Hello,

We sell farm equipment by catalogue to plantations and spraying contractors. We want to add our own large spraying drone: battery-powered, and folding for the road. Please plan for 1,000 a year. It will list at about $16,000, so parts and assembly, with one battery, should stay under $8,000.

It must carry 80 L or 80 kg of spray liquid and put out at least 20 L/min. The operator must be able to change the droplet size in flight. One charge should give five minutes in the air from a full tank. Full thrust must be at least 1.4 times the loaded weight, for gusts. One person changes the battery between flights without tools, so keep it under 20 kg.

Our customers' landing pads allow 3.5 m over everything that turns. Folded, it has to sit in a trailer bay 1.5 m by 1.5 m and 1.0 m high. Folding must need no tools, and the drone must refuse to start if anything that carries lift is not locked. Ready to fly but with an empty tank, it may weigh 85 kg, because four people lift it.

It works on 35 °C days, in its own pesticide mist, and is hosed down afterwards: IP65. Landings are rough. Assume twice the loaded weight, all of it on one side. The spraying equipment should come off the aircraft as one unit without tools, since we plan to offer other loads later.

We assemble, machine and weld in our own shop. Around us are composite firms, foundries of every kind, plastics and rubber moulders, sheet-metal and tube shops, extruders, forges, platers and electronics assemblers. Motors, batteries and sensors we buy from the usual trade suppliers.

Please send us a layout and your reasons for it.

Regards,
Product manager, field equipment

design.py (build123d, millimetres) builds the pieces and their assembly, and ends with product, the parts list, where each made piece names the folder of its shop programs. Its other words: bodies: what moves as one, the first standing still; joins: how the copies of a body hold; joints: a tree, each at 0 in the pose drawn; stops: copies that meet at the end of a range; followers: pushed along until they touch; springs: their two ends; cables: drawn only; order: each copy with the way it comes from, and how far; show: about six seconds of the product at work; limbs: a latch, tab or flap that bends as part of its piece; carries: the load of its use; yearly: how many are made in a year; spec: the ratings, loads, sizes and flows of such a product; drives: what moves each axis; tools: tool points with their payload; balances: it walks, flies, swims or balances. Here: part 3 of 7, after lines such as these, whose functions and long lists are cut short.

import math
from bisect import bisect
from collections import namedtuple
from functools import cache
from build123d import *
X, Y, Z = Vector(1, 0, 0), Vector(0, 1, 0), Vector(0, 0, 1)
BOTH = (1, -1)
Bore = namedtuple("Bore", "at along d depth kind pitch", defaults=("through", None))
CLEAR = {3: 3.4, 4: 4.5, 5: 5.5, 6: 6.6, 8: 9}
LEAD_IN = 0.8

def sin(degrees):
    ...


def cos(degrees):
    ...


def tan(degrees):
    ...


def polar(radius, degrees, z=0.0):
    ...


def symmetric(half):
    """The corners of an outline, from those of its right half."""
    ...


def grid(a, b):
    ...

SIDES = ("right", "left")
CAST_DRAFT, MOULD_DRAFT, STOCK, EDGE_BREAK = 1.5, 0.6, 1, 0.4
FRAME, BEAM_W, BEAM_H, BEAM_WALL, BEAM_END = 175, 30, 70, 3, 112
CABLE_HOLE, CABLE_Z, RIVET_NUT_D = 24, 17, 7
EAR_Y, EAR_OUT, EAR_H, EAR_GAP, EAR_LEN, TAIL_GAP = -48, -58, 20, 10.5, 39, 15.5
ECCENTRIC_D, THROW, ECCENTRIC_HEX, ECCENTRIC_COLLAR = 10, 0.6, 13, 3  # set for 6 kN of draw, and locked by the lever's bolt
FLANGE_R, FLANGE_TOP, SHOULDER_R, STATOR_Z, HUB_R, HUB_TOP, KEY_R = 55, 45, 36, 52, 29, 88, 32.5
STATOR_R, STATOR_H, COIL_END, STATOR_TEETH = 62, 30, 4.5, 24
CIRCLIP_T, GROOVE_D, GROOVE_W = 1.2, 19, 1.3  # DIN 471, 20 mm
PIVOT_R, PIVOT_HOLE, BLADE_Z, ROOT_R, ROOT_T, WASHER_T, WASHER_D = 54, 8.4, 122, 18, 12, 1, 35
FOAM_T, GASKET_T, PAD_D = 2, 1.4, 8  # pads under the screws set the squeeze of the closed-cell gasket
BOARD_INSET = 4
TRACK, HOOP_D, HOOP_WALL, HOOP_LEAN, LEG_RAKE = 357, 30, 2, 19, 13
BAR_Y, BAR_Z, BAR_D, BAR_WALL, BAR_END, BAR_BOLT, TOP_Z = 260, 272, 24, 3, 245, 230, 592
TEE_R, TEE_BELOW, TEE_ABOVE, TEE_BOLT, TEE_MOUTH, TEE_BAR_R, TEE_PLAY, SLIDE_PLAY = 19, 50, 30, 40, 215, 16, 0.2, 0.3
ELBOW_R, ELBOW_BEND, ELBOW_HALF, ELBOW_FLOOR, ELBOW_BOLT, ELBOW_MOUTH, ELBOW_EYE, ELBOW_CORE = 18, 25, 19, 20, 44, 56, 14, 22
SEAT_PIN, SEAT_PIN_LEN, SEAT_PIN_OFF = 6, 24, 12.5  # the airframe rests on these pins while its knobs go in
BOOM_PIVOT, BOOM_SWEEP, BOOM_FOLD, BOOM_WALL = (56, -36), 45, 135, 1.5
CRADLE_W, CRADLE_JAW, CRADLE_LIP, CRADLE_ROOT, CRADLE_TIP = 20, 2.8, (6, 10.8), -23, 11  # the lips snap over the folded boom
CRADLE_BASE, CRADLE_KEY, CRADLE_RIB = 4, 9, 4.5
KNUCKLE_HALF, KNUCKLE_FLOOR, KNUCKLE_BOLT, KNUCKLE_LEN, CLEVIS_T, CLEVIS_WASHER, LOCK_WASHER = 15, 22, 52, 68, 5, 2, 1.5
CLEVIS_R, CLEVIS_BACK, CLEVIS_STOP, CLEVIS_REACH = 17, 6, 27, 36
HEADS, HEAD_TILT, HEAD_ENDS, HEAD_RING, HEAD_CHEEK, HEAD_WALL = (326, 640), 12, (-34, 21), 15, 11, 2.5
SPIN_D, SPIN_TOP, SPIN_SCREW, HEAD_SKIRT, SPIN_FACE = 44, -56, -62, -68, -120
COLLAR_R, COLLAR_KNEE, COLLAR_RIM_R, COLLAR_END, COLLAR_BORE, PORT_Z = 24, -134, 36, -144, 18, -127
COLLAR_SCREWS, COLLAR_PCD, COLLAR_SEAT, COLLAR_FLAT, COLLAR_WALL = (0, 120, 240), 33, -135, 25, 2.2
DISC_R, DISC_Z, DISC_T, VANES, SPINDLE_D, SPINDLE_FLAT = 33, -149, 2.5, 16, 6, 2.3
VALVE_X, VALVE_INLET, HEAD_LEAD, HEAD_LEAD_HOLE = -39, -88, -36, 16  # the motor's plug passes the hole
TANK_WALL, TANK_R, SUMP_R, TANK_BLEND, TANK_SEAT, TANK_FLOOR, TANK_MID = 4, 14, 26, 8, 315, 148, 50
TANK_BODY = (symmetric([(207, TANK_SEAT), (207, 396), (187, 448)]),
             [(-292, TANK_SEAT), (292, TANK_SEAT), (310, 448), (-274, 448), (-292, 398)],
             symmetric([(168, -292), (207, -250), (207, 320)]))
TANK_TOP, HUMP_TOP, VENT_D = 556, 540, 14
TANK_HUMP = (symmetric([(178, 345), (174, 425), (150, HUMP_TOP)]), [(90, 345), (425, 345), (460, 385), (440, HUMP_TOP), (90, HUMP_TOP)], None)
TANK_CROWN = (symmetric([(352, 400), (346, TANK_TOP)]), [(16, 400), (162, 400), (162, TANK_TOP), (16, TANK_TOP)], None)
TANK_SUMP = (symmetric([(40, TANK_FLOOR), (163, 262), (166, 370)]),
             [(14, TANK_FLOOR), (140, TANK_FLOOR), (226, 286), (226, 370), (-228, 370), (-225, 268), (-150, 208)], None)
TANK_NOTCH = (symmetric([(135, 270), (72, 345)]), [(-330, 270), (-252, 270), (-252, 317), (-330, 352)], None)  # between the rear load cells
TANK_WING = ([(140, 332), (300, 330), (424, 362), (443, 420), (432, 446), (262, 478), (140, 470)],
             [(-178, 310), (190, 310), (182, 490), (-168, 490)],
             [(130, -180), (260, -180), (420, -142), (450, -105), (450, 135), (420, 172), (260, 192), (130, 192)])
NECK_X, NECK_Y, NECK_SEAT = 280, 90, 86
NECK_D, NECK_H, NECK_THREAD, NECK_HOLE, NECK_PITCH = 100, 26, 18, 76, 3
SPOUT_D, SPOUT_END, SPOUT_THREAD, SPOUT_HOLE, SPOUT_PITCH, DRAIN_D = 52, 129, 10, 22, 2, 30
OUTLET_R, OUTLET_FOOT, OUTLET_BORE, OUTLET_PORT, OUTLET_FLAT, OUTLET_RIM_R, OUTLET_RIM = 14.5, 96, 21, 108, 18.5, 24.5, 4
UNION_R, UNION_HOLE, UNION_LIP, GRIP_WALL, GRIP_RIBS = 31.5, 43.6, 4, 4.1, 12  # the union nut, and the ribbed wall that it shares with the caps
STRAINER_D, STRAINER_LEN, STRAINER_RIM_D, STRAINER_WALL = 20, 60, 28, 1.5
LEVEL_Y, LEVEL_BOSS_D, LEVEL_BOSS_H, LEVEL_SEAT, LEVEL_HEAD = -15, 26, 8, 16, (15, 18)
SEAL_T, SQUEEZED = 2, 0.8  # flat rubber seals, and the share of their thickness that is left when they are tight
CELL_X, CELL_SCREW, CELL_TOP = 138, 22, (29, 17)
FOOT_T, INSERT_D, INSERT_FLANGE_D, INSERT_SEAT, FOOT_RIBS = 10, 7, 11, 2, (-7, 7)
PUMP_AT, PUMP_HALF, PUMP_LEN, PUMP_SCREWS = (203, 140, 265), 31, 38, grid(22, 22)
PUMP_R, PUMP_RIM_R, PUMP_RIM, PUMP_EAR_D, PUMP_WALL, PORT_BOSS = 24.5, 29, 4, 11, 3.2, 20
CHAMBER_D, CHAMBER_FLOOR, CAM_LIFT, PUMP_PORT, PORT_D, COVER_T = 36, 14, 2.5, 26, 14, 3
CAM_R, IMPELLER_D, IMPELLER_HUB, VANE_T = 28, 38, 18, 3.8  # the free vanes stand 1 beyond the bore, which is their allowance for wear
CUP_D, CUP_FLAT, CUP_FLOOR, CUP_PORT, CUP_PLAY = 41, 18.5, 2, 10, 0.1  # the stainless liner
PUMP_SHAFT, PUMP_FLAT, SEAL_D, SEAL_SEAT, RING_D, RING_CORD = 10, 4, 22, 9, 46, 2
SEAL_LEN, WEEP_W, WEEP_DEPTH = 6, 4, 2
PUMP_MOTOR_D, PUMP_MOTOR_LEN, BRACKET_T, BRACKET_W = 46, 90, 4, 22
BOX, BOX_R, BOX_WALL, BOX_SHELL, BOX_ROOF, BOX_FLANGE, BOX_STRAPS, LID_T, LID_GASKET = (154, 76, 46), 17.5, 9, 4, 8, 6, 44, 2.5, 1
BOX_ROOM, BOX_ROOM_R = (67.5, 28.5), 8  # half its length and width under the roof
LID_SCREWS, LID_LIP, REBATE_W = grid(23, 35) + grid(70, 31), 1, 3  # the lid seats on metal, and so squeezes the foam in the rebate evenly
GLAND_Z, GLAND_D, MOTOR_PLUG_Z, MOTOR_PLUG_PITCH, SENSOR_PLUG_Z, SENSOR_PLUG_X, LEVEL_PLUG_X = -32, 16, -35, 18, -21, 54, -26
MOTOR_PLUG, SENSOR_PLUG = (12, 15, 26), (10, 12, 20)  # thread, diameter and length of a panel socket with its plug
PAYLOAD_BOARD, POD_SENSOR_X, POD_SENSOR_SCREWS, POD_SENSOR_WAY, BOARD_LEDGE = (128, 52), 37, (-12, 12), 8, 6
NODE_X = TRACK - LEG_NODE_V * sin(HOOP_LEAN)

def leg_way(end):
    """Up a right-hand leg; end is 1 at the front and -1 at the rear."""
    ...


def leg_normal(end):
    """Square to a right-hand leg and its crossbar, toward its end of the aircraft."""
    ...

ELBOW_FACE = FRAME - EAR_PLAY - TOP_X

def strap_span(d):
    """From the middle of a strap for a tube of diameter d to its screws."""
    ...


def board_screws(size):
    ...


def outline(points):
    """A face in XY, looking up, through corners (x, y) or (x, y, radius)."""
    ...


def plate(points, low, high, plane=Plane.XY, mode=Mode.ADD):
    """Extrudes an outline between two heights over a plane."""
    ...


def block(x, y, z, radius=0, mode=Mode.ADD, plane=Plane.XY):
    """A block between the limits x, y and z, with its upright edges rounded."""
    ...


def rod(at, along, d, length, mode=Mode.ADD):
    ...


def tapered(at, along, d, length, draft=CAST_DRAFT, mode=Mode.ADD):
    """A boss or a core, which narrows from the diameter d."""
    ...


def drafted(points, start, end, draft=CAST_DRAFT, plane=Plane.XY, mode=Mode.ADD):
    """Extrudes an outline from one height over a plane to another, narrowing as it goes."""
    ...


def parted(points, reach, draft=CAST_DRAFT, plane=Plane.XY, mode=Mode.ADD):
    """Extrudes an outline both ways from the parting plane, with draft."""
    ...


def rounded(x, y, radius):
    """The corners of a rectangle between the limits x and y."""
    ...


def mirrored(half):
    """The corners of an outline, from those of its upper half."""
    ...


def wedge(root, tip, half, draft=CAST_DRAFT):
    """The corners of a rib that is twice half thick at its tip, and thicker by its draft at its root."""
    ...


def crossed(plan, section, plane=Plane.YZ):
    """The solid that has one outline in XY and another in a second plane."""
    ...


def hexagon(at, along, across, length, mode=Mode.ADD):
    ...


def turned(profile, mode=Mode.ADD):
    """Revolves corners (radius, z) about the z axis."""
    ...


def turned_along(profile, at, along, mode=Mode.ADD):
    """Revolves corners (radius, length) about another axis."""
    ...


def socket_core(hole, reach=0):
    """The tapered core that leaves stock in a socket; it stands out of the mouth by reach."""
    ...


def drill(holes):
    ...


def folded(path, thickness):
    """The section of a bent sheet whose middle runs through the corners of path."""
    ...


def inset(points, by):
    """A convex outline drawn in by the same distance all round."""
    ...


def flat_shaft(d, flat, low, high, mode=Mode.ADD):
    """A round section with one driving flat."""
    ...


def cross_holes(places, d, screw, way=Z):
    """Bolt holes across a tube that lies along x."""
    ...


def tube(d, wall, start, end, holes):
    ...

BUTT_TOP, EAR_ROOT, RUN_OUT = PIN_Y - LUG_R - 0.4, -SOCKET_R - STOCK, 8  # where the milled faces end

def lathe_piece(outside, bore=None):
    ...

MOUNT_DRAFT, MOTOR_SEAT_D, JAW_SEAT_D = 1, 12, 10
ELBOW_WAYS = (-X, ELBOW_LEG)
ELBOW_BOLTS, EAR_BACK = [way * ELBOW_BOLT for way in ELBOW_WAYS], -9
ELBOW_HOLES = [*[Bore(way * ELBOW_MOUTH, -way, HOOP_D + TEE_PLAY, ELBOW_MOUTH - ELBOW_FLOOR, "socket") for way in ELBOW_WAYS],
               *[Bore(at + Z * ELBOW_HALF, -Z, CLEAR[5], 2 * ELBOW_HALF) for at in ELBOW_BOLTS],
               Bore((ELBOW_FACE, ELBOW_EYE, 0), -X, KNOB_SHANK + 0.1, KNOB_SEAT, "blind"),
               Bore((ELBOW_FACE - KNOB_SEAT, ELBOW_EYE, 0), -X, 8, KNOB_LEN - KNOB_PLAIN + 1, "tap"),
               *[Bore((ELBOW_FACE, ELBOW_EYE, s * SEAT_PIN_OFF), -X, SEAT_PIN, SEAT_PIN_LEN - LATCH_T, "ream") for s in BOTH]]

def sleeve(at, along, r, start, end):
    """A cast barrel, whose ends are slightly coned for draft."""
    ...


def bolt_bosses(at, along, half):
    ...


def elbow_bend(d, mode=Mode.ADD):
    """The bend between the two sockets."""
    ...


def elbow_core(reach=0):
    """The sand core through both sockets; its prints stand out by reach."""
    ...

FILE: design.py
@cache
def elbow_casting():
    face, top, wing = ELBOW_FACE + STOCK, ELBOW_EYE + 9, SEAT_PIN_OFF + 6.5
    with BuildPart() as ear:
        plate(mirrored([(ELBOW_EYE - 12, 0.1), (ELBOW_EYE - 5.5, wing, 5), (ELBOW_EYE + 5.5, wing, 5), (top, 4)]), EAR_BACK, face, Plane.YZ)
        parted([(EAR_BACK, 0), (face, 0), (face, top + 1), (EAR_BACK, top + 1)], wing, mode=Mode.INTERSECT)
    with BuildPart() as elbow:
        elbow_bend(2 * ELBOW_R)
        for way, at in zip(ELBOW_WAYS, ELBOW_BOLTS):
            turned_along([(0, ELBOW_FLOOR + STOCK), (ELBOW_R, ELBOW_FLOOR + STOCK), (ELBOW_R, ELBOW_MOUTH - 0.3, 0.8), (ELBOW_R - 5, ELBOW_MOUTH),
                          (0, ELBOW_MOUTH)], Vector(), way)
            bolt_bosses(at, Z, ELBOW_HALF)
        add(ear.part)
        add(elbow_core(), mode=Mode.SUBTRACT)
    return elbow.part


@cache
def make_gear_elbow():
    """A hollow bend that joins a leg to its top bar; the pad on its corner takes the seat pin and the payload screw's plain shank."""
    with BuildPart() as elbow:
        add(elbow_casting())
        block((ELBOW_FACE, ELBOW_FACE + 2 * STOCK), (ELBOW_EYE - 13, ELBOW_EYE + 12), (-30, 30), mode=Mode.SUBTRACT)
        drill(ELBOW_HOLES)
        drill([hole._replace(d=hole.d - less, depth=hole.depth + past) for hole in ELBOW_HOLES[-2:] for less, past in ((0, 1), (0.2, 2.5))])  # the tools' run-out
    return elbow.part


TEE_GRIPS = (TEE_R + 1, TEE_BAR_R + 2)  # half the grip of the leg's bolt and of the crossbar's


def tee_holes(end):
    """Of a right-hand tee, about the point where the axes of leg and crossbar meet."""
    leg, across = leg_way(end), leg_normal(end)
    return [Bore(leg * TEE_ABOVE, -leg, HOOP_D + TEE_PLAY, TEE_ABOVE + TEE_BELOW, "socket"),
            Bore((TEE_MOUTH - NODE_X, 0, 0), X, BAR_D + TEE_PLAY, BAR_END - TEE_MOUTH, "socket"),
            *[Bore(at + across * half, -across, CLEAR[5], 2 * half) for at, half in zip((leg * -TEE_BOLT, X * (BAR_BOLT - NODE_X)), TEE_GRIPS)]]


def tee_core(end, reach=0):
    """The sand core of the leg's bore; its prints stand out by reach."""
    with BuildPart() as core:
        rod(leg_way(end) * -(TEE_BELOW + reach), leg_way(end), HOOP_D - 1.5 * STOCK, TEE_BELOW + TEE_ABOVE + 2 * reach)
    return core.part


def tee_sleeves(end):
    """The sleeve on the leg and the socket for the crossbar, with their bosses, as cast."""
    holes = tee_holes(end)
    sleeve(Vector(), leg_way(end), TEE_R, -TEE_BELOW, TEE_ABOVE)
    sleeve(Vector(), X, TEE_BAR_R, TEE_MOUTH - NODE_X - STOCK, -3)
    for hole, half in zip(holes[2:], TEE_GRIPS):
        bolt_bosses(hole.at + hole.along * half, hole.along, half)
    add([tee_core(end), socket_core(holes[1], STOCK)], mode=Mode.SUBTRACT)


def machine_tee(end, hole):
    """Faces the mouth of the crossbar's socket, and cuts the holes."""
    rod(X * (TEE_MOUTH - NODE_X), -X, 3 * TEE_BAR_R, STOCK, Mode.SUBTRACT)
    drill([*tee_holes(end), hole])


def handed(part, side):
    return part if side > 0 else part.mirror(Plane.YZ)


CLEVIS_GAP = KNUCKLE_HALF + WASHER_T
CLEVIS_PLANE = Plane(BOOM_PIVOT, x_dir=polar(1, -BOOM_SWEEP), z_dir=Z)  # x runs out along the open boom
CLEVIS_HOLE = Bore(Vector(BOOM_PIVOT) + Z * (CLEVIS_GAP + CLEVIS_T), -Z, 8.3, 2 * (CLEVIS_GAP + CLEVIS_T))
CLEVIS_HEEL, CLEVIS_ROOT = CLEVIS_PLANE.from_local_coords((CLEVIS_STOP, -KNUCKLE_HALF - CLEVIS_BACK)), 11
CRADLE_SEAT = BOOM_PIVOT[0] + CRADLE_ROOT - CRADLE_BASE
CRADLE_THREAD = Bore((CRADLE_SEAT, 0, 0), -X, 4, 9, "tap")


def on_clevis(*points):
    """Corners in plan, from their places along and across the open boom."""
    return [(*tuple(CLEVIS_PLANE.from_local_coords(p[:2]))[:2], *p[2:]) for p in points]


@cache
def boom_tee_casting():
    """Its clevis is a channel, drawn along x."""
    tip, wall = BOOM_PIVOT[0] + CLEVIS_STOP, STOCK / 2 - KNUCKLE_HALF
    plan = [(0, CLEVIS_HEEL.Y + CLEVIS_HEEL.X * tan(BOOM_SWEEP)), *on_clevis((CLEVIS_STOP, -KNUCKLE_HALF - CLEVIS_BACK), (CLEVIS_STOP, -KNUCKLE_HALF + 2, 4),
            (CLEVIS_R - 4, CLEVIS_R + 3, CLEVIS_R)), (0, CLEVIS_ROOT)]
    with BuildPart() as tee:
        add(crossed(plan, wedge(0, tip, CLEVIS_GAP + CLEVIS_T + STOCK / 2, MOUNT_DRAFT), Plane.XZ))
        add(crossed(on_clevis((-80, wall), (80, wall), (80, 80), (-80, 80)), wedge(tip + 5, 0, CLEVIS_GAP - 2 * STOCK, MOUNT_DRAFT), Plane.XZ), mode=Mode.SUBTRACT)
        tee_sleeves(-1)
    return tee.part


def boom_tee(side):
    """A rear tee, with the clevis of its boom; the wall behind the knuckle is the boom's open stop."""
    with BuildPart() as tee:
        add(boom_tee_casting())
        across = Plane(CLEVIS_PLANE.origin, x_dir=CLEVIS_PLANE.x_dir, z_dir=-CLEVIS_PLANE.y_dir)
        plate(mirrored([(-CLEVIS_REACH, CLEVIS_GAP, RUN_OUT), (40, CLEVIS_GAP)]), -40, KNUCKLE_HALF, across, Mode.SUBTRACT)
        for up in BOTH:
            rod(Vector(BOOM_PIVOT) + Z * (up * (CLEVIS_GAP + CLEVIS_T)), Z * up, 26, 3, Mode.SUBTRACT)
        machine_tee(-1, CLEVIS_HOLE)
    return handed(tee.part, side)


@cache
def clip_tee_casting():
    with BuildPart() as tee:
        grow = CRADLE_SEAT * tan(CAST_DRAFT)
        drafted(rounded((-CRADLE_W / 2 - grow, CRADLE_W / 2 + grow), (-CRADLE_KEY - grow, CRADLE_KEY + grow), 3), 0, CRADLE_SEAT, plane=Plane.YZ)
        tee_sleeves(1)
    return tee.part


def clip_tee(side):
    """A front tee, with the pad of its boom's cradle."""
    with BuildPart() as tee:
        add(clip_tee_casting())
        machine_tee(1, CRADLE_THREAD)
    return handed(tee.part, side)


CRADLE_HOLE = Bore((CRADLE_ROOT, 0, 0), -X, CLEAR[4], CRADLE_BASE)


@cache
def make_boom_cradle():
    """Stops the folded boom, whose axis is its y axis, on two ribs, and keeps it between two springy jaws. Two lips key it on the tee."""
    grip, back, key = BAR_D / 2 + 0.15, CRADLE_ROOT - CRADLE_BASE, CRADLE_KEY + 0.5
    rest, rib = -math.sqrt((BAR_D / 2) ** 2 - CRADLE_RIB ** 2), CRADLE_RIB + 2.4
    half = [(back, key), (back - 2.5, key), (back - 2.5, key + 2.5, 1), (back + 1, grip + CRADLE_JAW, 3), (CRADLE_TIP, grip + CRADLE_JAW, 0.8), (CRADLE_TIP, grip + 1, 0.8),
            (*CRADLE_LIP, 2), (1.2, grip, 6), (CRADLE_ROOT, grip, 1.2), (CRADLE_ROOT, rib, 1), (rest, rib, 1), (rest, CRADLE_RIB), (CRADLE_ROOT, CRADLE_RIB, 0.6)]
    with BuildPart() as cradle:
        parted(mirrored(half), CRADLE_W / 2, MOULD_DRAFT, Plane.XZ)
        drill([CRADLE_HOLE])
    return cradle.part


@cache
def make_boom_tee_right():
    return boom_tee(1)


@cache
def make_boom_tee_left():
    return boom_tee(-1)


@cache
def make_clip_tee_right():
    return clip_tee(1)


@cache
def make_clip_tee_left():
    return clip_tee(-1)


# ---------------------------------------------------------------- tank


def tank_lobe(views, wall, radius=TANK_R):
    """One convex body of the tank with all its edges rounded, or with wall its room."""
    with BuildPart() as lobe:
        extrude(Plane.XZ * inset(views[0], radius), 500, both=True)
        extrude(Plane.YZ * inset(views[1], radius), 500, both=True, mode=Mode.INTERSECT)
        if views[2]:
            extrude(inset(views[2], radius), 700, dir=Z, mode=Mode.INTERSECT)
        offset(amount=radius - wall, kind=Kind.ARC)
    return lobe.part


@cache
def tank_body(wall=0.0):
    """The tank's outside, or with wall its room."""
    wing = tank_lobe(TANK_WING, wall)
    bodies = [*[tank_lobe(lobe, wall) for lobe in (TANK_BODY, TANK_HUMP, TANK_CROWN)], tank_lobe(TANK_SUMP, wall, SUMP_R), wing, wing.mirror(Plane.YZ)]
    with BuildPart() as body:
        add(bodies)
        fillet(new_edges(*bodies, combined=body.part), TANK_BLEND + wall)
        whole, notch = body.part, tank_lobe(TANK_NOTCH, -wall)
        add(notch, mode=Mode.SUBTRACT)
        fillet(new_edges(whole, notch, combined=body.part), TANK_BLEND - wall)
    return body.part


SUMP_TOE, SUMP_KNEE = (Vector(0, *TANK_SUMP[1][k]) for k in (0, -1))
SUMP_SLOPE = (SUMP_KNEE - SUMP_TOE).normalized()  # up the sump's rear floor
LEVEL_AT, LEVEL_OUT = SUMP_TOE + SUMP_SLOPE * ((LEVEL_Y - SUMP_TOE.Y) / SUMP_SLOPE.Y), X.cross(SUMP_SLOPE)
TANK_HOLES = [*[Bore((s * NECK_X, NECK_Y, TANK_TOP), -Z, NECK_SEAT, TANK_WALL + 1) for s in BOTH], Bore((0, TANK_MID, TANK_FLOOR), Z, DRAIN_D, TANK_WALL + 1),
              Bore((0, NECK_Y, TANK_TOP), -Z, VENT_D, TANK_WALL + 1), Bore(LEVEL_AT, -LEVEL_OUT, LEVEL_SEAT, TANK_WALL + 1)]


@cache
def make_tank():
    with BuildPart() as tank:
        add(tank_body())
        add(tank_body(TANK_WALL), mode=Mode.SUBTRACT)
        drill(TANK_HOLES)
    return tank.part


def threaded_stub(d, pitch, length, height, flange, hole):
    """The outside of a fitting that is spin-welded into a hole of the tank: thread, relief, flange and pilot, from its free end at z = 0 down."""
    r, core, shoulder = d / 2, d / 2 - 0.75 * pitch, -length - max(5, 1.5 * pitch)
    return [(r - pitch / 2, 0), (r, -pitch / 2), (r, -length), (core, -length), (core, shoulder), (flange / 2, shoulder), (flange / 2, -height),
            (hole / 2 - 0.1, -height), (hole / 2 - 0.1, -height - 3)]


FILLER_NECK = threaded_stub(NECK_D, NECK_PITCH, NECK_THREAD, NECK_H, NECK_D + 4, NECK_SEAT)
SPOUT_STUB = threaded_stub(SPOUT_D, SPOUT_PITCH, SPOUT_THREAD, TANK_FLOOR - SPOUT_END, SPOUT_D + 4, DRAIN_D)
SIEVE_RIM, SIEVE_R = 1.5, NECK_HOLE / 2 + 3  # the sieve's rim lies flush in the neck, inside the gasket's seat
NECK_BORE = [(SIEVE_R + 0.5, 0), (SIEVE_R + 0.5, -SIEVE_RIM), (NECK_HOLE / 2, -SIEVE_RIM), (NECK_HOLE / 2, FILLER_NECK[-1][1])]
SPOUT_BORE = [(SPOUT_HOLE / 2, 0), (SPOUT_HOLE / 2, SPOUT_STUB[-1][1])]


def tank_fitting(outside, bore):
    with BuildPart() as fitting:
        lathe_piece(outside, bore)
    return fitting.part


@cache
def make_filler_neck():
    return tank_fitting(FILLER_NECK, NECK_BORE)


@cache
def make_spout():
    return tank_fitting(SPOUT_STUB, SPOUT_BORE)


LEVEL_BOSS = [(LEVEL_SEAT / 2 - 0.1, -3), (LEVEL_SEAT / 2 - 0.1, 0), (LEVEL_BOSS_D / 2, 0), (LEVEL_BOSS_D / 2, LEVEL_BOSS_H)]
LEVEL_BOSS_HOLES = [Bore((0, 0, LEVEL_BOSS_H), -Z, 10, LEVEL_BOSS_H + 3, "tap through", 1)]


@cache
def make_level_boss():
    """Is spin-welded into the sump, whose outside is z = 0, and takes the level sensor."""
    with BuildPart() as boss:
        lathe_piece(LEVEL_BOSS)
        drill(LEVEL_BOSS_HOLES)
    return boss.part


THREAD_DEPTH, RELIEF = 0.54, 0.2  # of an inside thread, as a share of its pitch; its relief is so much deeper
CAP_ROOF, CAP_LAND = SQUEEZED * SEAL_T, NECK_D - 12  # the gasket seals on the land outside this diameter
FILLER_R, FILLER_FOOT, FILLER_TOP = NECK_D / 2 + 6, -NECK_THREAD, CAP_ROOF + 3.8


def ribbed_grip(d, pitch, rib_r, mouth, end):
    """The drafted wall round a thread, with ribs for the hand; it is closed at its end."""
    r, way = d / 2 - THREAD_DEPTH * pitch + GRIP_WALL, math.copysign(1, end - mouth)
    turned([(0, mouth), (r + abs(end - mouth) * tan(MOULD_DRAFT), mouth), (r, end, 2), (0, end)])
    for k in range(GRIP_RIBS):
        drafted(rounded((r - 2, rib_r), (-1.5, 1.5), 1), mouth, end - 2.5 * way, MOULD_DRAFT, Plane.XY.rotated((0, 0, 360 * k / GRIP_RIBS)))


def thread_core(d, pitch, mouth, end):
    """The corners of the drafted bore in which a thread is cut."""
    r = d / 2 - THREAD_DEPTH * pitch
    return [(0, mouth), (r, mouth), (r - abs(end - mouth) * tan(MOULD_DRAFT), end), (0, end)]


@cache
def cap_moulding():
    with BuildPart() as cap:
        ribbed_grip(NECK_D, NECK_PITCH, FILLER_R, FILLER_FOOT, FILLER_TOP)
        turned(thread_core(NECK_D, NECK_PITCH, FILLER_FOOT, CAP_ROOF), Mode.SUBTRACT)
        tapered(Z * CAP_ROOF, Z, CAP_LAND, 1.5, 30, Mode.SUBTRACT)
    return cap.part


@cache
def make_filler_cap():
    """Screws on a filler neck, whose top is z = 0."""
    with BuildPart() as cap:
        add(cap_moulding())
        rod(Z * CAP_ROOF, -Z, NECK_D, CAP_ROOF - FILLER_FOOT, Mode.SUBTRACT)
        rod(Z * CAP_ROOF, -Z, NECK_D + 2 * RELIEF, 2 * NECK_PITCH, Mode.SUBTRACT)
    return cap.part


def gasket_ring(outside, inside):
    with BuildPart() as ring:
        with BuildSketch():
            Circle(outside / 2)
            Circle(inside / 2, mode=Mode.SUBTRACT)
        extrude(amount=SEAL_T)
    return ring.part


@cache
def make_cap_gasket():
    return gasket_ring(NECK_D + 2 * RELIEF + 0.4, NECK_HOLE + 2)


@cache
def make_outlet_gasket():
    return gasket_ring(2 * OUTLET_RECESS - 2, STRAINER_RIM_D + 2)


FOOT_SEATS = [Bore((s * CELL_SCREW, 0, FOOT_T), -Z, INSERT_FLANGE_D + 0.5, INSERT_SEAT) for s in BOTH]
FOOT_HOLES = [Bore((s * CELL_SCREW, 0, 0), Z, INSERT_D, FOOT_T - INSERT_SEAT) for s in BOTH]


@cache
def pad_moulding():
    x, y, wall = CELL_TOP[0] + 1, CELL_TOP[1], 3
    with BuildPart() as pad:
        drafted(rounded((-x, x), (-y, y), 6), 0, FOOT_T, MOULD_DRAFT)
        drafted(rounded((wall - x, x - wall), (wall - y, y - wall), 3), 0, FOOT_T - wall, MOULD_DRAFT, mode=Mode.SUBTRACT)
        for u in FOOT_RIBS:
            drafted(rounded((u - wall / 2, u + wall / 2), (1 - y, y - 1), 0.5), FOOT_T, 0, MOULD_DRAFT)
        for hole in FOOT_HOLES:
            tapered(Vector(hole.at) + Z * FOOT_T, -Z, INSERT_D + 2 * wall + 1, FOOT_T, MOULD_DRAFT)
            tapered(hole.at, Z, INSERT_D - STOCK / 2, FOOT_T, MOULD_DRAFT, Mode.SUBTRACT)
        drill(FOOT_SEATS)
    return pad.part


@cache
def make_cell_pad():
    """A foot that is hot-plate welded under the tank, and traps two inserts by their flanges; no hole passes the tank's floor."""
    with BuildPart() as pad:
        add(pad_moulding())
        drill(FOOT_HOLES)
    return pad.part


OUTLET_SEAT = SPOUT_END - SQUEEZED * SEAL_T
OUTLET_SHOULDER = OUTLET_SEAT - OUTLET_RIM
OUTLET_RECESS = OUTLET_RIM_R - 2  # the land round it seats on the spout, and sets the gasket's squeeze
OUTLET = [(OUTLET_R - 0.3, OUTLET_FOOT, 4), (OUTLET_R, OUTLET_SHOULDER, 1.5), (OUTLET_RIM_R - 0.1, OUTLET_SHOULDER), (OUTLET_RIM_R, SPOUT_END)]
OUTLET_ROOM = [(0, OUTLET_FOOT), (0, OUTLET_FOOT + 4), (OUTLET_BORE / 2 - 0.3, OUTLET_FOOT + 4, 1), (OUTLET_BORE / 2, OUTLET_SEAT), (OUTLET_RECESS, OUTLET_SEAT),
               (OUTLET_RECESS, SPOUT_END)]
OUTLET_HOLES = [*[Bore((s * OUTLET_FLAT, 0, OUTLET_PORT), X * -s, PORT_D, 12, "tap through", 1.5) for s in BOTH],
                Bore((0, OUTLET_FLAT, OUTLET_PORT), -Y, 10, 11, "tap through", 1)]

def port_pin(hole):
    """What cores a port that is tapped afterwards."""
    return hole._replace(d=hole.d - hole.pitch - 0.5, kind="through")


def port_boss(hole):
    tapered(Vector(hole.at) + hole.along * hole.depth, -hole.along, hole.d + PORT_BOSS - PORT_D + 0.3, hole.depth, MOULD_DRAFT)


@cache
def outlet_moulding():
    with BuildPart() as bowl:
        turned([(0, OUTLET_FOOT), *OUTLET, (0, SPOUT_END)])
        for hole in OUTLET_HOLES:
            port_boss(hole)
        turned([*OUTLET_ROOM[1:], (0, SPOUT_END)], Mode.SUBTRACT)
        drill(map(port_pin, OUTLET_HOLES))
    return bowl.part


@cache
def make_outlet():
    """The bowl under the tank's spout, with ports for both pumps and the drain cock. It swivels until its union nut is tight."""
    with BuildPart() as bowl:
        add(outlet_moulding())
        drill(OUTLET_HOLES)
    return bowl.part


UNION_FOOT, UNION_TOP = OUTLET_SHOULDER - UNION_LIP, SPOUT_END + SPOUT_THREAD


@cache
def nut_moulding():
    with BuildPart() as nut:
        ribbed_grip(SPOUT_D, SPOUT_PITCH, UNION_R, UNION_TOP, UNION_FOOT)
        turned(thread_core(SPOUT_D, SPOUT_PITCH, UNION_TOP, OUTLET_SHOULDER), Mode.SUBTRACT)
        tapered(Z * OUTLET_SHOULDER, -Z, UNION_HOLE + 0.1, UNION_LIP, MOULD_DRAFT, Mode.SUBTRACT)
    return nut.part


@cache
def make_outlet_nut():
    """Clamps the outlet's rim to the spout, whichever way its ports point."""
    with BuildPart() as nut:
        add(nut_moulding())
        rod(Z * OUTLET_SHOULDER, Z, SPOUT_D, UNION_TOP - OUTLET_SHOULDER, Mode.SUBTRACT)
        rod(Z * OUTLET_SHOULDER, Z, SPOUT_D + 2 * RELIEF, 2 * SPOUT_PITCH, Mode.SUBTRACT)
    return nut.part


# ---------------------------------------------------------------- pumps and payload hub

PORT_WAYS, CUP_SEAT = (X, Y), CHAMBER_FLOOR - CUP_FLOOR
RING_GROOVE = (RING_D / 2 - 0.3, RING_D / 2 + RING_CORD + 0.4, 0.8 * RING_CORD)  # inner and outer radius, depth
CASING_HOLES = [Bore((0, 0, CUP_SEAT), -Z, PUMP_SHAFT + 1, CUP_SEAT - SEAL_SEAT),
                Bore((0, 0, 0), Z, SEAL_D, SEAL_SEAT, "socket"),
                *[Bore(tuple(way * PUMP_HALF + Z * PUMP_PORT), -way, PORT_D, 12, "tap through", 1.5) for way in PORT_WAYS]]
CUP_HOLES = [Bore((0, 0, CHAMBER_FLOOR), -Z, PUMP_SHAFT + 1, CUP_FLOOR), *[Bore(way * (CUP_D / 2) + Z * PUMP_PORT, -way, CUP_PORT, 6) for way in PORT_WAYS]]


def weep_slots(reach):
    """Drain what passes the shaft seal; both point down at a slant."""
    block((0, reach), (-WEEP_W / 2, WEEP_W / 2), (0, WEEP_DEPTH), mode=Mode.SUBTRACT)
    block((-WEEP_W / 2, WEEP_W / 2), (0, reach), (0, WEEP_DEPTH), mode=Mode.SUBTRACT)


def cup_section(play):
    """The liner's outside; its flat, between the ports, keys it in the casing."""
    with BuildSketch() as section:
        Circle((CUP_D - play) / 2)
        with Locations(polar(CUP_FLAT - play / 2, 45)):
            Rectangle(CUP_D, CUP_D, rotation=45, align=(Align.MIN, Align.CENTER), mode=Mode.SUBTRACT)
        fillet([v for v in section.vertices() if abs(v.Y) > 0.01], 7)
    return Plane.XY.offset(CUP_SEAT) * section.sketch


def chamber_section(stock=0):
    """The bore in which the impeller runs, with the cam between its ports."""
    with BuildSketch() as chamber:
        Circle(CHAMBER_D / 2 - stock)
        with Locations(polar(CHAMBER_D / 2 - CAM_LIFT - CAM_R, 45)):
            Circle(CAM_R - stock, mode=Mode.INTERSECT)
        fillet(chamber.vertices(), 10 - stock)
    return Plane.XY.offset(CHAMBER_FLOOR + stock) * chamber.sketch


@cache
def liner_casting():
    stock = STOCK / 2
    with BuildPart() as liner:
        extrude(Pos(0, 0, -stock) * cup_section(CUP_PLAY - 2 * stock), PUMP_LEN - CUP_SEAT + 2 * stock, dir=Z)
        extrude(chamber_section(stock), PUMP_LEN, dir=Z, mode=Mode.SUBTRACT)
    return liner.part


@cache
def make_pump_liner():
    """Takes the vanes' rub, and is changed with the impeller. The cam between the ports bends the vanes, and so squeezes out 5.9 mL a turn."""
    with BuildPart() as liner:
        extrude(cup_section(CUP_PLAY), PUMP_LEN - CUP_SEAT, dir=Z)
        extrude(chamber_section(), PUMP_LEN - CHAMBER_FLOOR, dir=Z, mode=Mode.SUBTRACT)
        drill(CUP_HOLES)
    return liner.part


def drafted_cup(play, start, end):
    """The liner's section, narrowing from one height to another."""
    with BuildPart() as cup:
        face = (Pos(0, 0, start - CUP_SEAT) * cup_section(play)).face()
        extrude(face if end > start else -face, abs(end - start), taper=MOULD_DRAFT)
    return cup.part


@cache
def casing_core():
    """The liner's pocket, as moulded."""
    return drafted_cup(STOCK / 2, PUMP_LEN, CUP_SEAT)


@cache
def pump_moulding():
    """A barrel with a rim for its O-ring, four ribbed ears and two ports; it is cored round the seal's seat."""
    top, draft, (inner, outer, depth), hub = Z * PUMP_LEN, MOULD_DRAFT, RING_GROOVE, SEAL_D / 2 + PUMP_WALL
    with BuildPart() as casing:
        add(drafted_cup(CUP_D - 2 * PUMP_R, PUMP_LEN, 0))
        tapered(top, -Z, 2 * PUMP_RIM_R, PUMP_RIM, draft)
        add(drafted_cup(0, 0, SEAL_SEAT), mode=Mode.SUBTRACT)
        tapered(Z * SEAL_SEAT, -Z, 2 * hub, SEAL_SEAT, draft)
        for x, y in PUMP_SCREWS:
            tapered(top + Vector(x, y), -Z, PUMP_EAR_D, PUMP_LEN, draft)
            drafted(rounded((hub - 1, math.hypot(x, y)), (-1.8, 1.8), 0.5), PUMP_LEN, 0, draft, Plane((0, 0, 0), x_dir=(x, y, 0), z_dir=Z))
        for hole in CASING_HOLES[-2:]:
            port_boss(hole)
        add(casing_core(), mode=Mode.SUBTRACT)
        tapered(Vector(), Z, SEAL_D - STOCK, SEAL_SEAT, draft, Mode.SUBTRACT)
        turned([(inner, PUMP_LEN - depth), (outer, PUMP_LEN - depth), (outer, PUMP_LEN), (inner, PUMP_LEN)], Mode.SUBTRACT)
        weep_slots(PUMP_HALF)
        for at in PUMP_SCREWS:
            tapered(Vector(at), Z, CLEAR[4] + 2 * PUMP_LEN * tan(draft), PUMP_LEN, draft, Mode.SUBTRACT)
        drill([CASING_HOLES[0], *map(port_pin, CASING_HOLES[-2:])])
    return casing.part


@cache
def make_pump_casing():
    with BuildPart() as casing:
        add(pump_moulding())
        extrude(cup_section(0), PUMP_LEN - CUP_SEAT, dir=Z, mode=Mode.SUBTRACT)
        drill(CASING_HOLES[1:])
    return casing.part


def pump_flange(low, high):
    """A round flange with four ears."""
    with BuildSketch() as flange:
        Circle(PUMP_RIM_R)
        with Locations(*PUMP_SCREWS):
            Circle(PUMP_EAR_D / 2 + 0.5)
        fillet([v for v in flange.vertices() if abs(math.hypot(v.X, v.Y) - PUMP_RIM_R) < 0.01 and abs(v.Y) > 1], 4)
    extrude(Plane.XY.offset(low) * flange.sketch, high - low, dir=Z)


@cache
def make_pump_cover():
    with BuildPart() as cover:
        pump_flange(0, COVER_T)
        drill([Bore((x, y, 0), Z, CLEAR[4], COVER_T) for x, y in PUMP_SCREWS])
    return cover.part


BRACKET_FACE = PUMP_AT[1] + PUMP_LEN + COVER_T - BAR_Y
BRACKET_FOOT, BRACKET_SPAN = PUMP_AT[2] - BAR_Z, math.hypot(*PUMP_SCREWS[0])
BRACKET_PATH = [(BRACKET_FACE + BRACKET_T / 2, BRACKET_FOOT - 12), (BRACKET_FACE + BRACKET_T / 2, (BAR_D + BRACKET_T) / 2, 1.5 * BRACKET_T),
                (strap_span(BAR_D) + 8, (BAR_D + BRACKET_T) / 2)]
BRACKET_HOLES = [Bore((0, k * strap_span(BAR_D), BAR_D / 2), Z, 4, BRACKET_T, "tap through") for k in (1, 0, -1)]


@cache
def make_pump_bracket():
    """Hangs a pump from the front crossbar, whose axis is its x axis. The middle screw enters the bar, and keeps the pump from sagging."""
    with BuildPart() as bracket:
        plate(folded(BRACKET_PATH, BRACKET_T), -BRACKET_W / 2, BRACKET_W / 2, Plane.YZ)
        plate(symmetric([(BRACKET_SPAN + 6, BRACKET_FOOT - 12, 8), (BRACKET_SPAN + 6, BRACKET_FOOT + 7, 6), (BRACKET_W / 2, BRACKET_FOOT + 10)]),
              -BRACKET_FACE - BRACKET_T, -BRACKET_FACE, Plane.XZ)
        drill([Bore((s * BRACKET_SPAN, BRACKET_FACE, BRACKET_FOOT), Y, CLEAR[4], BRACKET_T) for s in BOTH] + BRACKET_HOLES)
    return bracket.part


GLAND = (Vector(0, -BOX[1] / 2, GLAND_Z), -Y)
MOTOR_SOCKETS = {f"{name} {side}": (Vector(s * BOX[0] / 2, k * MOTOR_PLUG_PITCH, MOTOR_PLUG_Z), X * s) for side, s in zip(SIDES, BOTH)
                 for name, k in (("pump", 1), ("inner atomizer", 0), ("outer atomizer", -1))}
SENSOR_SOCKETS = {"level sensor": (Vector(LEVEL_PLUG_X, BOX[1] / 2, SENSOR_PLUG_Z), Y),
                  **{f"{name} {side}": (Vector(s * SENSOR_PLUG_X, end * BOX[1] / 2, SENSOR_PLUG_Z), Y * end) for side, s in zip(SIDES, BOTH)
                     for name, end in (("flow meter", 1), ("load cells", -1))}}
BOARD_SEAT = -BOX_ROOF - BOARD_LEDGE
LEDGE_HOLES = [Bore((x, y, BOARD_SEAT), Z, 3, 5.5, "tap") for x, y in board_screws(PAYLOAD_BOARD)]
BOX_HOLES = [*[Bore((x, y, 0), -Z, 4, 7, "tap") for x, y in grid(BOX_STRAPS, strap_span(BAR_D))],
             *[Bore((x, y, -BOX[2]), Z, 3, 9, "tap") for x, y in LID_SCREWS],
             *[Bore(at, -way, d, BOX_WALL + 2, "tap through", pitch)
               for d, pitch, ports in ((GLAND_D, 1.5, [GLAND]), (MOTOR_PLUG[0], 1, MOTOR_SOCKETS.values()), (SENSOR_PLUG[0], 1, SENSOR_SOCKETS.values()))
               for at, way in ports]]
LID_TOP = -BOX[2]
LID_SENSOR_SCREWS = [(s * POD_SENSOR_X + x, 0) for s in BOTH for x in POD_SENSOR_SCREWS]


def box_outline(margin=0):
    x, y = (v / 2 + margin for v in BOX[:2])
    return rounded((-x, x), (-y, y), BOX_R + margin)


def room_outline(margin):
    """The box's room at its mouth, wider all round by a margin."""
    margin += (BOX[2] - BOX_ROOF) * tan(CAST_DRAFT)
    x, y = (v + margin for v in BOX_ROOM)
    return rounded((-x, x), (-y, y), BOX_ROOM_R + margin)


def port_pad(at, way, width):
    """A round-topped pad for ports, which stands on the flange."""
    frame = Plane((at.X, at.Y, 0), x_dir=Z.cross(way), z_dir=way)
    with BuildPart() as pad:
        drafted(rounded((-width / 2, width / 2), (-BOX_WALL, STOCK + 0.2), 2), LID_TOP - STOCK, at.Z + 11, plane=Plane(frame.origin, x_dir=way.cross(Z), z_dir=Z))
        plate([(-width, LID_TOP - STOCK), (width, LID_TOP - STOCK), (width / 2 - 2, at.Z + 11, 7), (2 - width / 2, at.Z + 11, 7)], -20, 20, frame, Mode.INTERSECT)
    return pad.part


@cache
def box_casting():
    mouth = LID_TOP - STOCK
    with BuildPart() as room:
        drafted(room_outline(0), mouth, -BOX_ROOF)
        fillet(room.edges().group_by(Axis.Z)[-1], 4)
        for x, y in board_screws(PAYLOAD_BOARD):
            tapered((x, y, -BOX_SHELL), -Z, 2 * BOARD_INSET + 1, -BOARD_SEAT - BOX_SHELL, mode=Mode.SUBTRACT)
        for x, y in grid(BOX_STRAPS, strap_span(BAR_D)):
            tapered((x, y, -BOX_SHELL), -Z, 10, BOX_ROOF - BOX_SHELL + 3.5, mode=Mode.SUBTRACT)
    with BuildPart() as box:
        drafted(room_outline(BOX_SHELL), mouth, BOX_SHELL - BOX_ROOF)
        fillet(box.edges().group_by(Axis.Z)[-1], 4 + BOX_SHELL)
        drafted(box_outline(), mouth, LID_TOP + BOX_FLANGE)
        for s in BOTH:
            drafted(rounded((s * BOX_STRAPS - 10, s * BOX_STRAPS + 10), (-29, 29), 6), -BOX_ROOF, 0)
            add(port_pad(Vector(s * BOX[0] / 2, 0, MOTOR_PLUG_Z), X * s, 2 * MOTOR_PLUG_PITCH + 20))
        add([port_pad(*GLAND, 26), *[port_pad(*port, 19) for port in SENSOR_SOCKETS.values()]])
        for x, y in LID_SCREWS:
            tapered((x, y, LID_TOP + 1), Z, 5.8, 12)
        add(room.part, mode=Mode.SUBTRACT)
    return box.part


@cache
def make_hub_box():
    """The board hangs on four bosses under its roof, so that every plug and fuse faces the open side. Its rim and its pads are milled."""
    x, y = (v / 2 for v in BOX[:2])
    with BuildPart() as box:
        add(box_casting())
        block((-x, x), (-y, y), (LID_TOP, 0), mode=Mode.INTERSECT)
        plate(room_outline(REBATE_W), LID_TOP, LID_TOP + GASKET_T, mode=Mode.SUBTRACT)
        drill(BOX_HOLES + LEDGE_HOLES)
    return box.part


@cache
def make_hub_gasket():
    with BuildPart() as gasket:
        plate(room_outline(REBATE_W - 0.2), 0, FOAM_T)
        plate(room_outline(-0.7), 0, FOAM_T, mode=Mode.SUBTRACT)
    return gasket.part


@cache
def make_sensor_gasket():
    """Seals a sensor's screws and lead against the hub's lid."""
    with BuildPart() as gasket:
        block((-24, 24), (-14, 14), (0, LID_GASKET), 8)
        drill([Bore((0, 0, 0), Z, POD_SENSOR_WAY, LID_GASKET), *[Bore((x, 0, 0), Z, CLEAR[3], LID_GASKET) for x in POD_SENSOR_SCREWS]])
    return gasket.part


@cache
def make_hub_lid():
    with BuildPart() as lid:
        plate(box_outline(LID_LIP), -LID_T, 0)
        drill([Bore((x, y, 0), -Z, d, LID_T) for d, places in ((CLEAR[3], LID_SCREWS + LID_SENSOR_SCREWS), (POD_SENSOR_WAY, [(s * POD_SENSOR_X, 0) for s in BOTH]))
               for x, y in places])
    return lid.part


# ---------------------------------------------------------------- booms and atomizers

BOOM_END = HEADS[1] + HEAD_ENDS[1]
BOOM_HOLES = cross_holes((KNUCKLE_BOLT, *HEADS), BAR_D, 4, Y)
KNUCKLE_HOLES = [Bore((KNUCKLE_LEN, 0, 0), -X, BAR_D + 0.15, KNUCKLE_LEN - KNUCKLE_FLOOR, "socket"),
                 Bore((0, 0, KNUCKLE_HALF), -Z, 8.1, 2 * KNUCKLE_HALF, "ream"),
                 Bore((KNUCKLE_BOLT, KNUCKLE_HALF, 0), -Y, CLEAR[4], 2 * KNUCKLE_HALF)]


@cache
def make_boom_tube():
    return tube(BAR_D, BOOM_WALL, KNUCKLE_FLOOR, BOOM_END, BOOM_HOLES)


@cache
def make_boom_knuckle():
    half = KNUCKLE_HALF
    with BuildPart() as knuckle:
        plate([(-half, -half, half), (2 * half, -half), (2 * half, half), (-half, half, half)], -half, half)
        plate([(y, z, 10) for y, z in ((-half, -half), (half, -half), (half, half), (-half, half))], 2 * half, KNUCKLE_LEN, Plane.YZ)
        drill(KNUCKLE_HOLES)
    return knuckle.part


HEAD_BOOM = Plane((0, 0, 0), x_dir=Y, z_dir=(cos(HEAD_TILT), 0, -sin(HEAD_TILT)))  # z runs out along the boom, and y is up
SPIN_R = SPIN_D / 2 + 0.15
HEAD_ROOM = [(0, HEAD_SKIRT), (SPIN_R + 0.15, HEAD_SKIRT), (SPIN_R, SPIN_TOP), (SPIN_R - 1, SPIN_TOP), (SPIN_R - 1.1, SPIN_TOP + 9, 10), (10, -6), (0, -6)]


def head_saddle(r, top, reach=60):
    """A trough along the boom."""
    with BuildPart() as trough:
        plate([(-r, -r, r), (r, -r, r), (r, top), (-r, top)], -reach, reach, HEAD_BOOM)
    return trough.part


@cache
def head_core():
    with BuildPart() as core:
        turned(HEAD_ROOM)
        add(head_saddle(HEAD_RING, HEAD_CHEEK), mode=Mode.SUBTRACT)
        fillet(core.edges(Select.NEW), HEAD_WALL / 2)
    return core.part


@cache
def make_atomizer_head():
    """Hangs along -z, and holds the motor by its upper end; its bolt draws the cheeks of its slanted saddle against the boom."""
    r, (near, far), side = SPIN_R + HEAD_WALL, HEAD_ENDS, Plane((0, 0, 0), x_dir=HEAD_BOOM.z_dir, z_dir=-Y)
    with BuildPart() as head:
        add(head_saddle(HEAD_RING, HEAD_CHEEK + 1))
        parted([(near, -20), (far, -20), (far, HEAD_CHEEK, 9), (-8, HEAD_CHEEK, 12), (near, 2, 4)], HEAD_RING + 1, plane=side, mode=Mode.INTERSECT)
        turned([(0, -4), (12, -4), (r, SPIN_TOP + 8, 12), (r, HEAD_SKIRT), (0, HEAD_SKIRT)])
        fillet([edge for edge in head.edges(Select.NEW) if edge.bounding_box().min.Z < -8], HEAD_WALL)
        plate([(near + 3, -7), (-11, -11), (-21.5, -46)], -HEAD_WALL / 2, HEAD_WALL / 2, Plane.XZ)
        fillet(head.edges(Select.NEW).filter_by(lambda edge: abs(edge.center().Y) > 1), HEAD_WALL / 2)
        rod((0, -HEAD_RING - 1, 0), Y, 10, 2 * HEAD_RING + 2)
        for s in BOTH:
            rod((0, s * (SPIN_D / 2 + 3), SPIN_SCREW), Y * -s, 8, 2)
        add([head_saddle((BAR_D + SLIDE_PLAY) / 2, 2 * HEAD_CHEEK), head_core()], mode=Mode.SUBTRACT)
        drill([Bore((0, -30, z), Y, d, 60) for z, d in ((0, CLEAR[4]), (SPIN_SCREW, CLEAR[3]), (HEAD_LEAD, HEAD_LEAD_HOLE))])
    return head.part


COLLAR = [(COLLAR_RIM_R, COLLAR_END), (COLLAR_RIM_R - 0.05, COLLAR_END + 2), (COLLAR_R, COLLAR_KNEE, 3), (COLLAR_R - 0.2, SPIN_FACE)]
COLLAR_HOLES = [Bore(polar(COLLAR_PCD / 2, a, COLLAR_SEAT), Z, CLEAR[3], SPIN_FACE - COLLAR_SEAT) for a in COLLAR_SCREWS]
COLLAR_PORT = Bore((-COLLAR_FLAT, 0, PORT_Z), X, 8, COLLAR_FLAT - COLLAR_BORE / 2 + 2, "tap through", 1)
COLLAR_BOSS = 12.5


@cache
def collar_moulding():
    """A skirt round the feed tube, cored from below."""
    r, wall, roof, half = COLLAR_BORE / 2, COLLAR_WALL, SPIN_FACE - COLLAR_WALL, COLLAR_BOSS / 2
    with BuildPart() as pocket:
        turned([(r + wall, COLLAR_END), (COLLAR_RIM_R - 1.5, COLLAR_END), (COLLAR_R - wall, COLLAR_KNEE - 1, 5), (COLLAR_R - wall - 0.2, roof, 1), (r + wall + 0.3, roof, 1)])
        for hole in COLLAR_HOLES:
            tapered(hole.at + Z * hole.depth, -Z, 7.2, hole.depth, MOULD_DRAFT, Mode.SUBTRACT)
        plate(symmetric([(half - 0.1, PORT_Z - half, half - 0.2), (half + 0.1, SPIN_FACE)]), -COLLAR_R, 0, Plane.YZ, Mode.SUBTRACT)
    with BuildPart() as collar:
        turned([(r + 0.3, COLLAR_END), *COLLAR, (r, SPIN_FACE)])
        plate(symmetric([(half + 0.1, COLLAR_KNEE - 3), (half, PORT_Z + half, half - 0.1)]), -COLLAR_FLAT, 3 - COLLAR_FLAT, Plane.YZ)
        add(pocket.part, mode=Mode.SUBTRACT)
        for hole in COLLAR_HOLES:
            tapered(hole.at, Z, hole.d + 2 * hole.depth * tan(MOULD_DRAFT), hole.depth, MOULD_DRAFT, Mode.SUBTRACT)
        drill([port_pin(COLLAR_PORT)])
    return collar.part


@cache
def make_feed_collar():
    """Leads the liquid round the spindle and down onto the disc."""
    with BuildPart() as collar:
        add(collar_moulding())
        drill([COLLAR_PORT])
    return collar.part


@cache
def make_atomizer_disc():
    """Its upper face is z = 0; the vanes throw the liquid off the rim."""
    with BuildPart() as disc:
        turned([(0, -DISC_T), (DISC_R - 0.1, -DISC_T), (DISC_R, 0), (5.5, 0), (5.35, 7), (0, 7)])
        with BuildSketch():
            with PolarLocations((DISC_R + 11) / 2, VANES):
                Rectangle(DISC_R - 13, 1.6)
        extrude(amount=3, taper=2)
        flat_shaft(SPINDLE_D + 0.1, SPINDLE_FLAT + 0.05, 0, 7, Mode.SUBTRACT)
        drill([Bore((0, 0, 0), -Z, CLEAR[3], DISC_T)])
    return disc.part


# ---------------------------------------------------------------- standard parts

SCREW_HEADS = {"ISO4762": {3: (5.5, 3, 2.5), 4: (7, 4, 3), 5: (8.5, 5, 4), 6: (10, 6, 5), 8: (13, 8, 6)},
               "ISO7380": {3: (5.7, 1.65, 2), 4: (7.6, 2.2, 2.5), 5: (9.5, 2.75, 3)}}  # across, high, key
LOCKNUTS = {4: (7, 3.2, 5), 5: (8, 4.7, 6.2), 6: (10, 5.2, 7), 8: (13, 6.8, 9.2), 10: (16, 8.4, 11.4)}  # across flats, hexagon, overall
# Every screw that has no locknut or lock washer goes in with medium threadlocker, which also seals it.
SCREWS = {
    "Beam screw": ("ISO4762", 5, 14), "Guide screw": ("ISO4762", 5, 14), "Bay screw": ("ISO7380", 5, 12), "Latch plate screw": ("ISO4762", 5, 20),
    "Hood plate screw": ("ISO4762", 5, 20), "Cheek screw": ("ISO4762", 5, 30), "Shelf screw": ("ISO7380", 4, 10), "Rail screw": ("ISO7380", 4, 8),
    "Hood screw": ("ISO7380", 4, 8), "Avionics screw": ("ISO7380", 4, 10), "Sensor screw": ("ISO7380", 4, 10), "Tail screw": ("ISO7380", 4, 10),
    "Board screw": ("ISO7380", 3, 6), "Sink screw": ("ISO4762", 5, 40),
    "Socket screw": ("ISO7380", 4, 10), "Terminal screw": ("ISO4762", 6, 12), "Lug screw": ("ISO4762", 5, 8), "Button screw": ("ISO7380", 5, 10),
    "Rest screw": ("ISO7380", 5, 12), "Fuse screw": ("ISO7380", 4, 10),
    "Root bolt": ("ISO7380", 5, 8), "Fork bolt": ("ISO7380", 5, 8), "Tongue bolt": ("ISO7380", 5, 8), "Clip screw": ("ISO4762", 4, 12), "Cradle screw": ("ISO4762", 4, 12),
    "Controller screw": ("ISO4762", 4, 8), "Jaw screw": ("ISO4762", 5, 16), "Mount bolt": ("ISO4762", 5, 70), "Motor screw": ("ISO4762", 6, 16),
    "Clamp screw": ("ISO4762", 6, 45),
    "Elbow bolt": ("ISO4762", 5, 45), "Leg bolt": ("ISO4762", 5, 50), "Crossbar bolt": ("ISO4762", 5, 45), "Strap screw": ("ISO4762", 4, 8),
    "Cell screw": ("ISO4762", 5, 14),
    "Pump screw": ("ISO4762", 4, 50), "Bracket screw": ("ISO4762", 4, 8), "Lid screw": ("ISO7380", 3, 10), "Lid sensor screw": ("ISO7380", 3, 8),
    "Boom bolt": ("ISO4762", 8, 60), "Knuckle bolt": ("ISO4762", 4, 40), "Head bolt": ("ISO4762", 4, 40), "Head screw": ("ISO7380", 3, 8),
    "Collar screw": ("ISO4762", 3, 20), "Disc screw": ("ISO7380", 3, 8)}
PIVOT_BOLTS = {"Lever bolt": (6, 36, 6, 50), "Blade bolt": (8, 22, 8, 35)}  # plain shank and its length, thread, whole length
NUTS = {"Hinge nut": 10, "Lever nut": 6, "Blade nut": 8, "Elbow nut": 5, "Leg nut": 5, "Crossbar nut": 5, "Knuckle nut": 4, "Head nut": 4}


@cache
def make_screw(standard, d, length):
    across, high, key = SCREW_HEADS[standard][d]
    crown = [(across / 2, 0.9 * high), (0.45 * across, high)] if standard == "ISO4762" else [(across / 2, 0.15 * high), (0.42 * across, 0.6 * high),
            (0.7 * key, high)]
    with BuildPart() as screw:
        turned([(0, -length), (d / 2 - 0.4, -length), (d / 2, 0.4 - length), (d / 2, 0), (across / 2, 0), *crown, (0, high)])
        hexagon((0, 0, high), -Z, key, 0.55 * high, Mode.SUBTRACT)
    return screw.part


@cache
def make_pivot_bolt(shank, plain, d, length):
    """A socket screw whose plain shank is the pivot."""
    across, high, key = SCREW_HEADS["ISO4762"][shank]
    with BuildPart() as bolt:
        rod((0, 0, 0), Z, across, high)
        rod((0, 0, 0), -Z, shank - 0.03, plain)
        rod((0, 0, -plain), -Z, d, length - plain)
        hexagon((0, 0, high), -Z, key, 0.55 * high, Mode.SUBTRACT)
    return bolt.part


@cache
def make_locknut(d):
    across, flats, high = LOCKNUTS[d]
    with BuildPart() as nut:
        hexagon((0, 0, 0), Z, across, flats)
        rod((0, 0, 0), Z, 0.92 * across, high)
        rod((0, 0, 0), Z, d, high, Mode.SUBTRACT)
    return nut.part


@cache
def make_thin_nut(d, across, high):
    with BuildPart() as nut:
        hexagon((0, 0, 0), Z, across, high)
        rod((0, 0, 0), Z, d, high, Mode.SUBTRACT)
    return nut.part


@cache
def make_wing_nut():
    with BuildPart() as nut:
        turned([(4, 0), (8, 0), (6.3, 10), (4, 10)])
        for s in BOTH:
            plate([(s * 5.5, 1), (s * 17, 8, 5), (s * 20, 20, 4), (s * 10, 20, 4), (s * 5.5, 9)], -1.4, 1.4, Plane.XZ)
    return nut.part


@cache
def make_ring(bore, outside, high):
    """A washer, a plain bush or a bearing's ring, standing on z = 0."""
    with BuildPart() as ring:
        rod((0, 0, 0), Z, outside, high)
        rod((0, 0, 0), Z, bore, high, Mode.SUBTRACT)
    return ring.part


@cache
def make_dowel(d, length):
    with BuildPart() as dowel:
        turned([(0, 0), (d / 2 - 0.3, 0), (d / 2, 0.6), (d / 2, length - 0.6), (d / 2 - 0.3, length), (0, length)])
    return dowel.part


@cache
def make_flanged_sleeve(bore, outside, length, flange_d, flange_t):
    """A flanged bush or a rivet nut: the flange stands on z = 0, the sleeve points down."""
    with BuildPart() as sleeve:
        turned([(bore / 2, -length), (outside / 2, -length), (outside / 2, 0), (flange_d / 2, 0), (flange_d / 2, flange_t), (bore / 2, flange_t)])
    return sleeve.part


@cache
def make_rivet_nut():
    """Its countersunk head is flush with z = 0."""
    r = RIVET_NUT_D / 2
    with BuildPart() as nut:
        turned([(2.5, -13), (r, -13), (r, -LEAD_IN), (r + LEAD_IN, 0), (2.5, 0)])
    return nut.part


POST_THREADS = [Bore((0, 0, 0), Z, 5, 12, "tap through"), Bore((0, 0, BEAM_H), -Z, 5, 12, "tap through")]


@cache
def make_bay_post():
    with BuildPart() as post:
        hexagon((0, 0, 0), Z, 8, BEAM_H)
        drill(POST_THREADS)
    return post.part


@cache
def make_eccentric():
    """Its bore is on the z axis; turned by its hexagon, it moves the lever's pivot, and so takes up tolerance and wear."""
    with BuildPart() as bush:
        hexagon((0, 0, -EAR_GAP), Z, ECCENTRIC_HEX, ECCENTRIC_COLLAR)
        rod((0, -THROW, -EAR_GAP), Z, ECCENTRIC_D - 0.04, 2 * EAR_GAP - 0.15)  # the ears spring in by this play, and clamp it
        rod((0, 0, -EAR_GAP), Z, 6.02, 2 * EAR_GAP, Mode.SUBTRACT)
    return bush.part


@cache
def make_cable_tie(tube_d, bundle_d):
    """Round a tube on the z axis, and round the leads that lie on its +x side."""
    with BuildPart() as tie:
        for margin, mode in ((1, Mode.ADD), (0, Mode.SUBTRACT)):
            with BuildSketch(Plane.XY.offset(-2)):
                ends = ((0, tube_d / 2 + margin), ((tube_d + bundle_d) / 2, bundle_d / 2 + margin))
                tangent = math.degrees(math.acos((tube_d - bundle_d) / (tube_d + bundle_d)))
                add(outline([tuple(X * x + polar(r, s * tangent))[:2] for s in BOTH for x, r in ends[::s]]))
                for x, r in ends:
                    with Locations((x, 0)):
                        Circle(r)
            extrude(amount=4, mode=mode)
    return tie.part


@cache
def make_circlip():
    with BuildPart() as clip:
        add(make_ring(GROOVE_D, 24.5, CIRCLIP_T))
        block((9, 14), (-5, 5), (0, CIRCLIP_T), 1.5)
        rod((0, 0, 0), Z, GROOVE_D, CIRCLIP_T, Mode.SUBTRACT)
        block((0, 15), (-1, 1), (0, CIRCLIP_T), mode=Mode.SUBTRACT)
    return clip.part


@cache
def make_o_ring(bore, cord):
    with BuildPart() as ring:
        Torus((bore + cord) / 2, cord / 2)
    return ring.part


# ---------------------------------------------------------------- bought units


@cache
def make_stator():
    with BuildPart() as stator:
        rod((0, 0, STATOR_Z), Z, 2 * STATOR_R, STATOR_H)
        with BuildSketch(Plane.XY.offset(STATOR_Z - COIL_END)):
            with PolarLocations(50, STATOR_TEETH):
                Rectangle(20, 9)
        extrude(amount=STATOR_H + 2 * COIL_END)
        rod((0, 0, STATOR_Z), Z, 2 * HUB_R, STATOR_H, Mode.SUBTRACT)
        rod((KEY_R, 0, STATOR_Z), Z, 3.05, 8, Mode.SUBTRACT)
    return stator.part
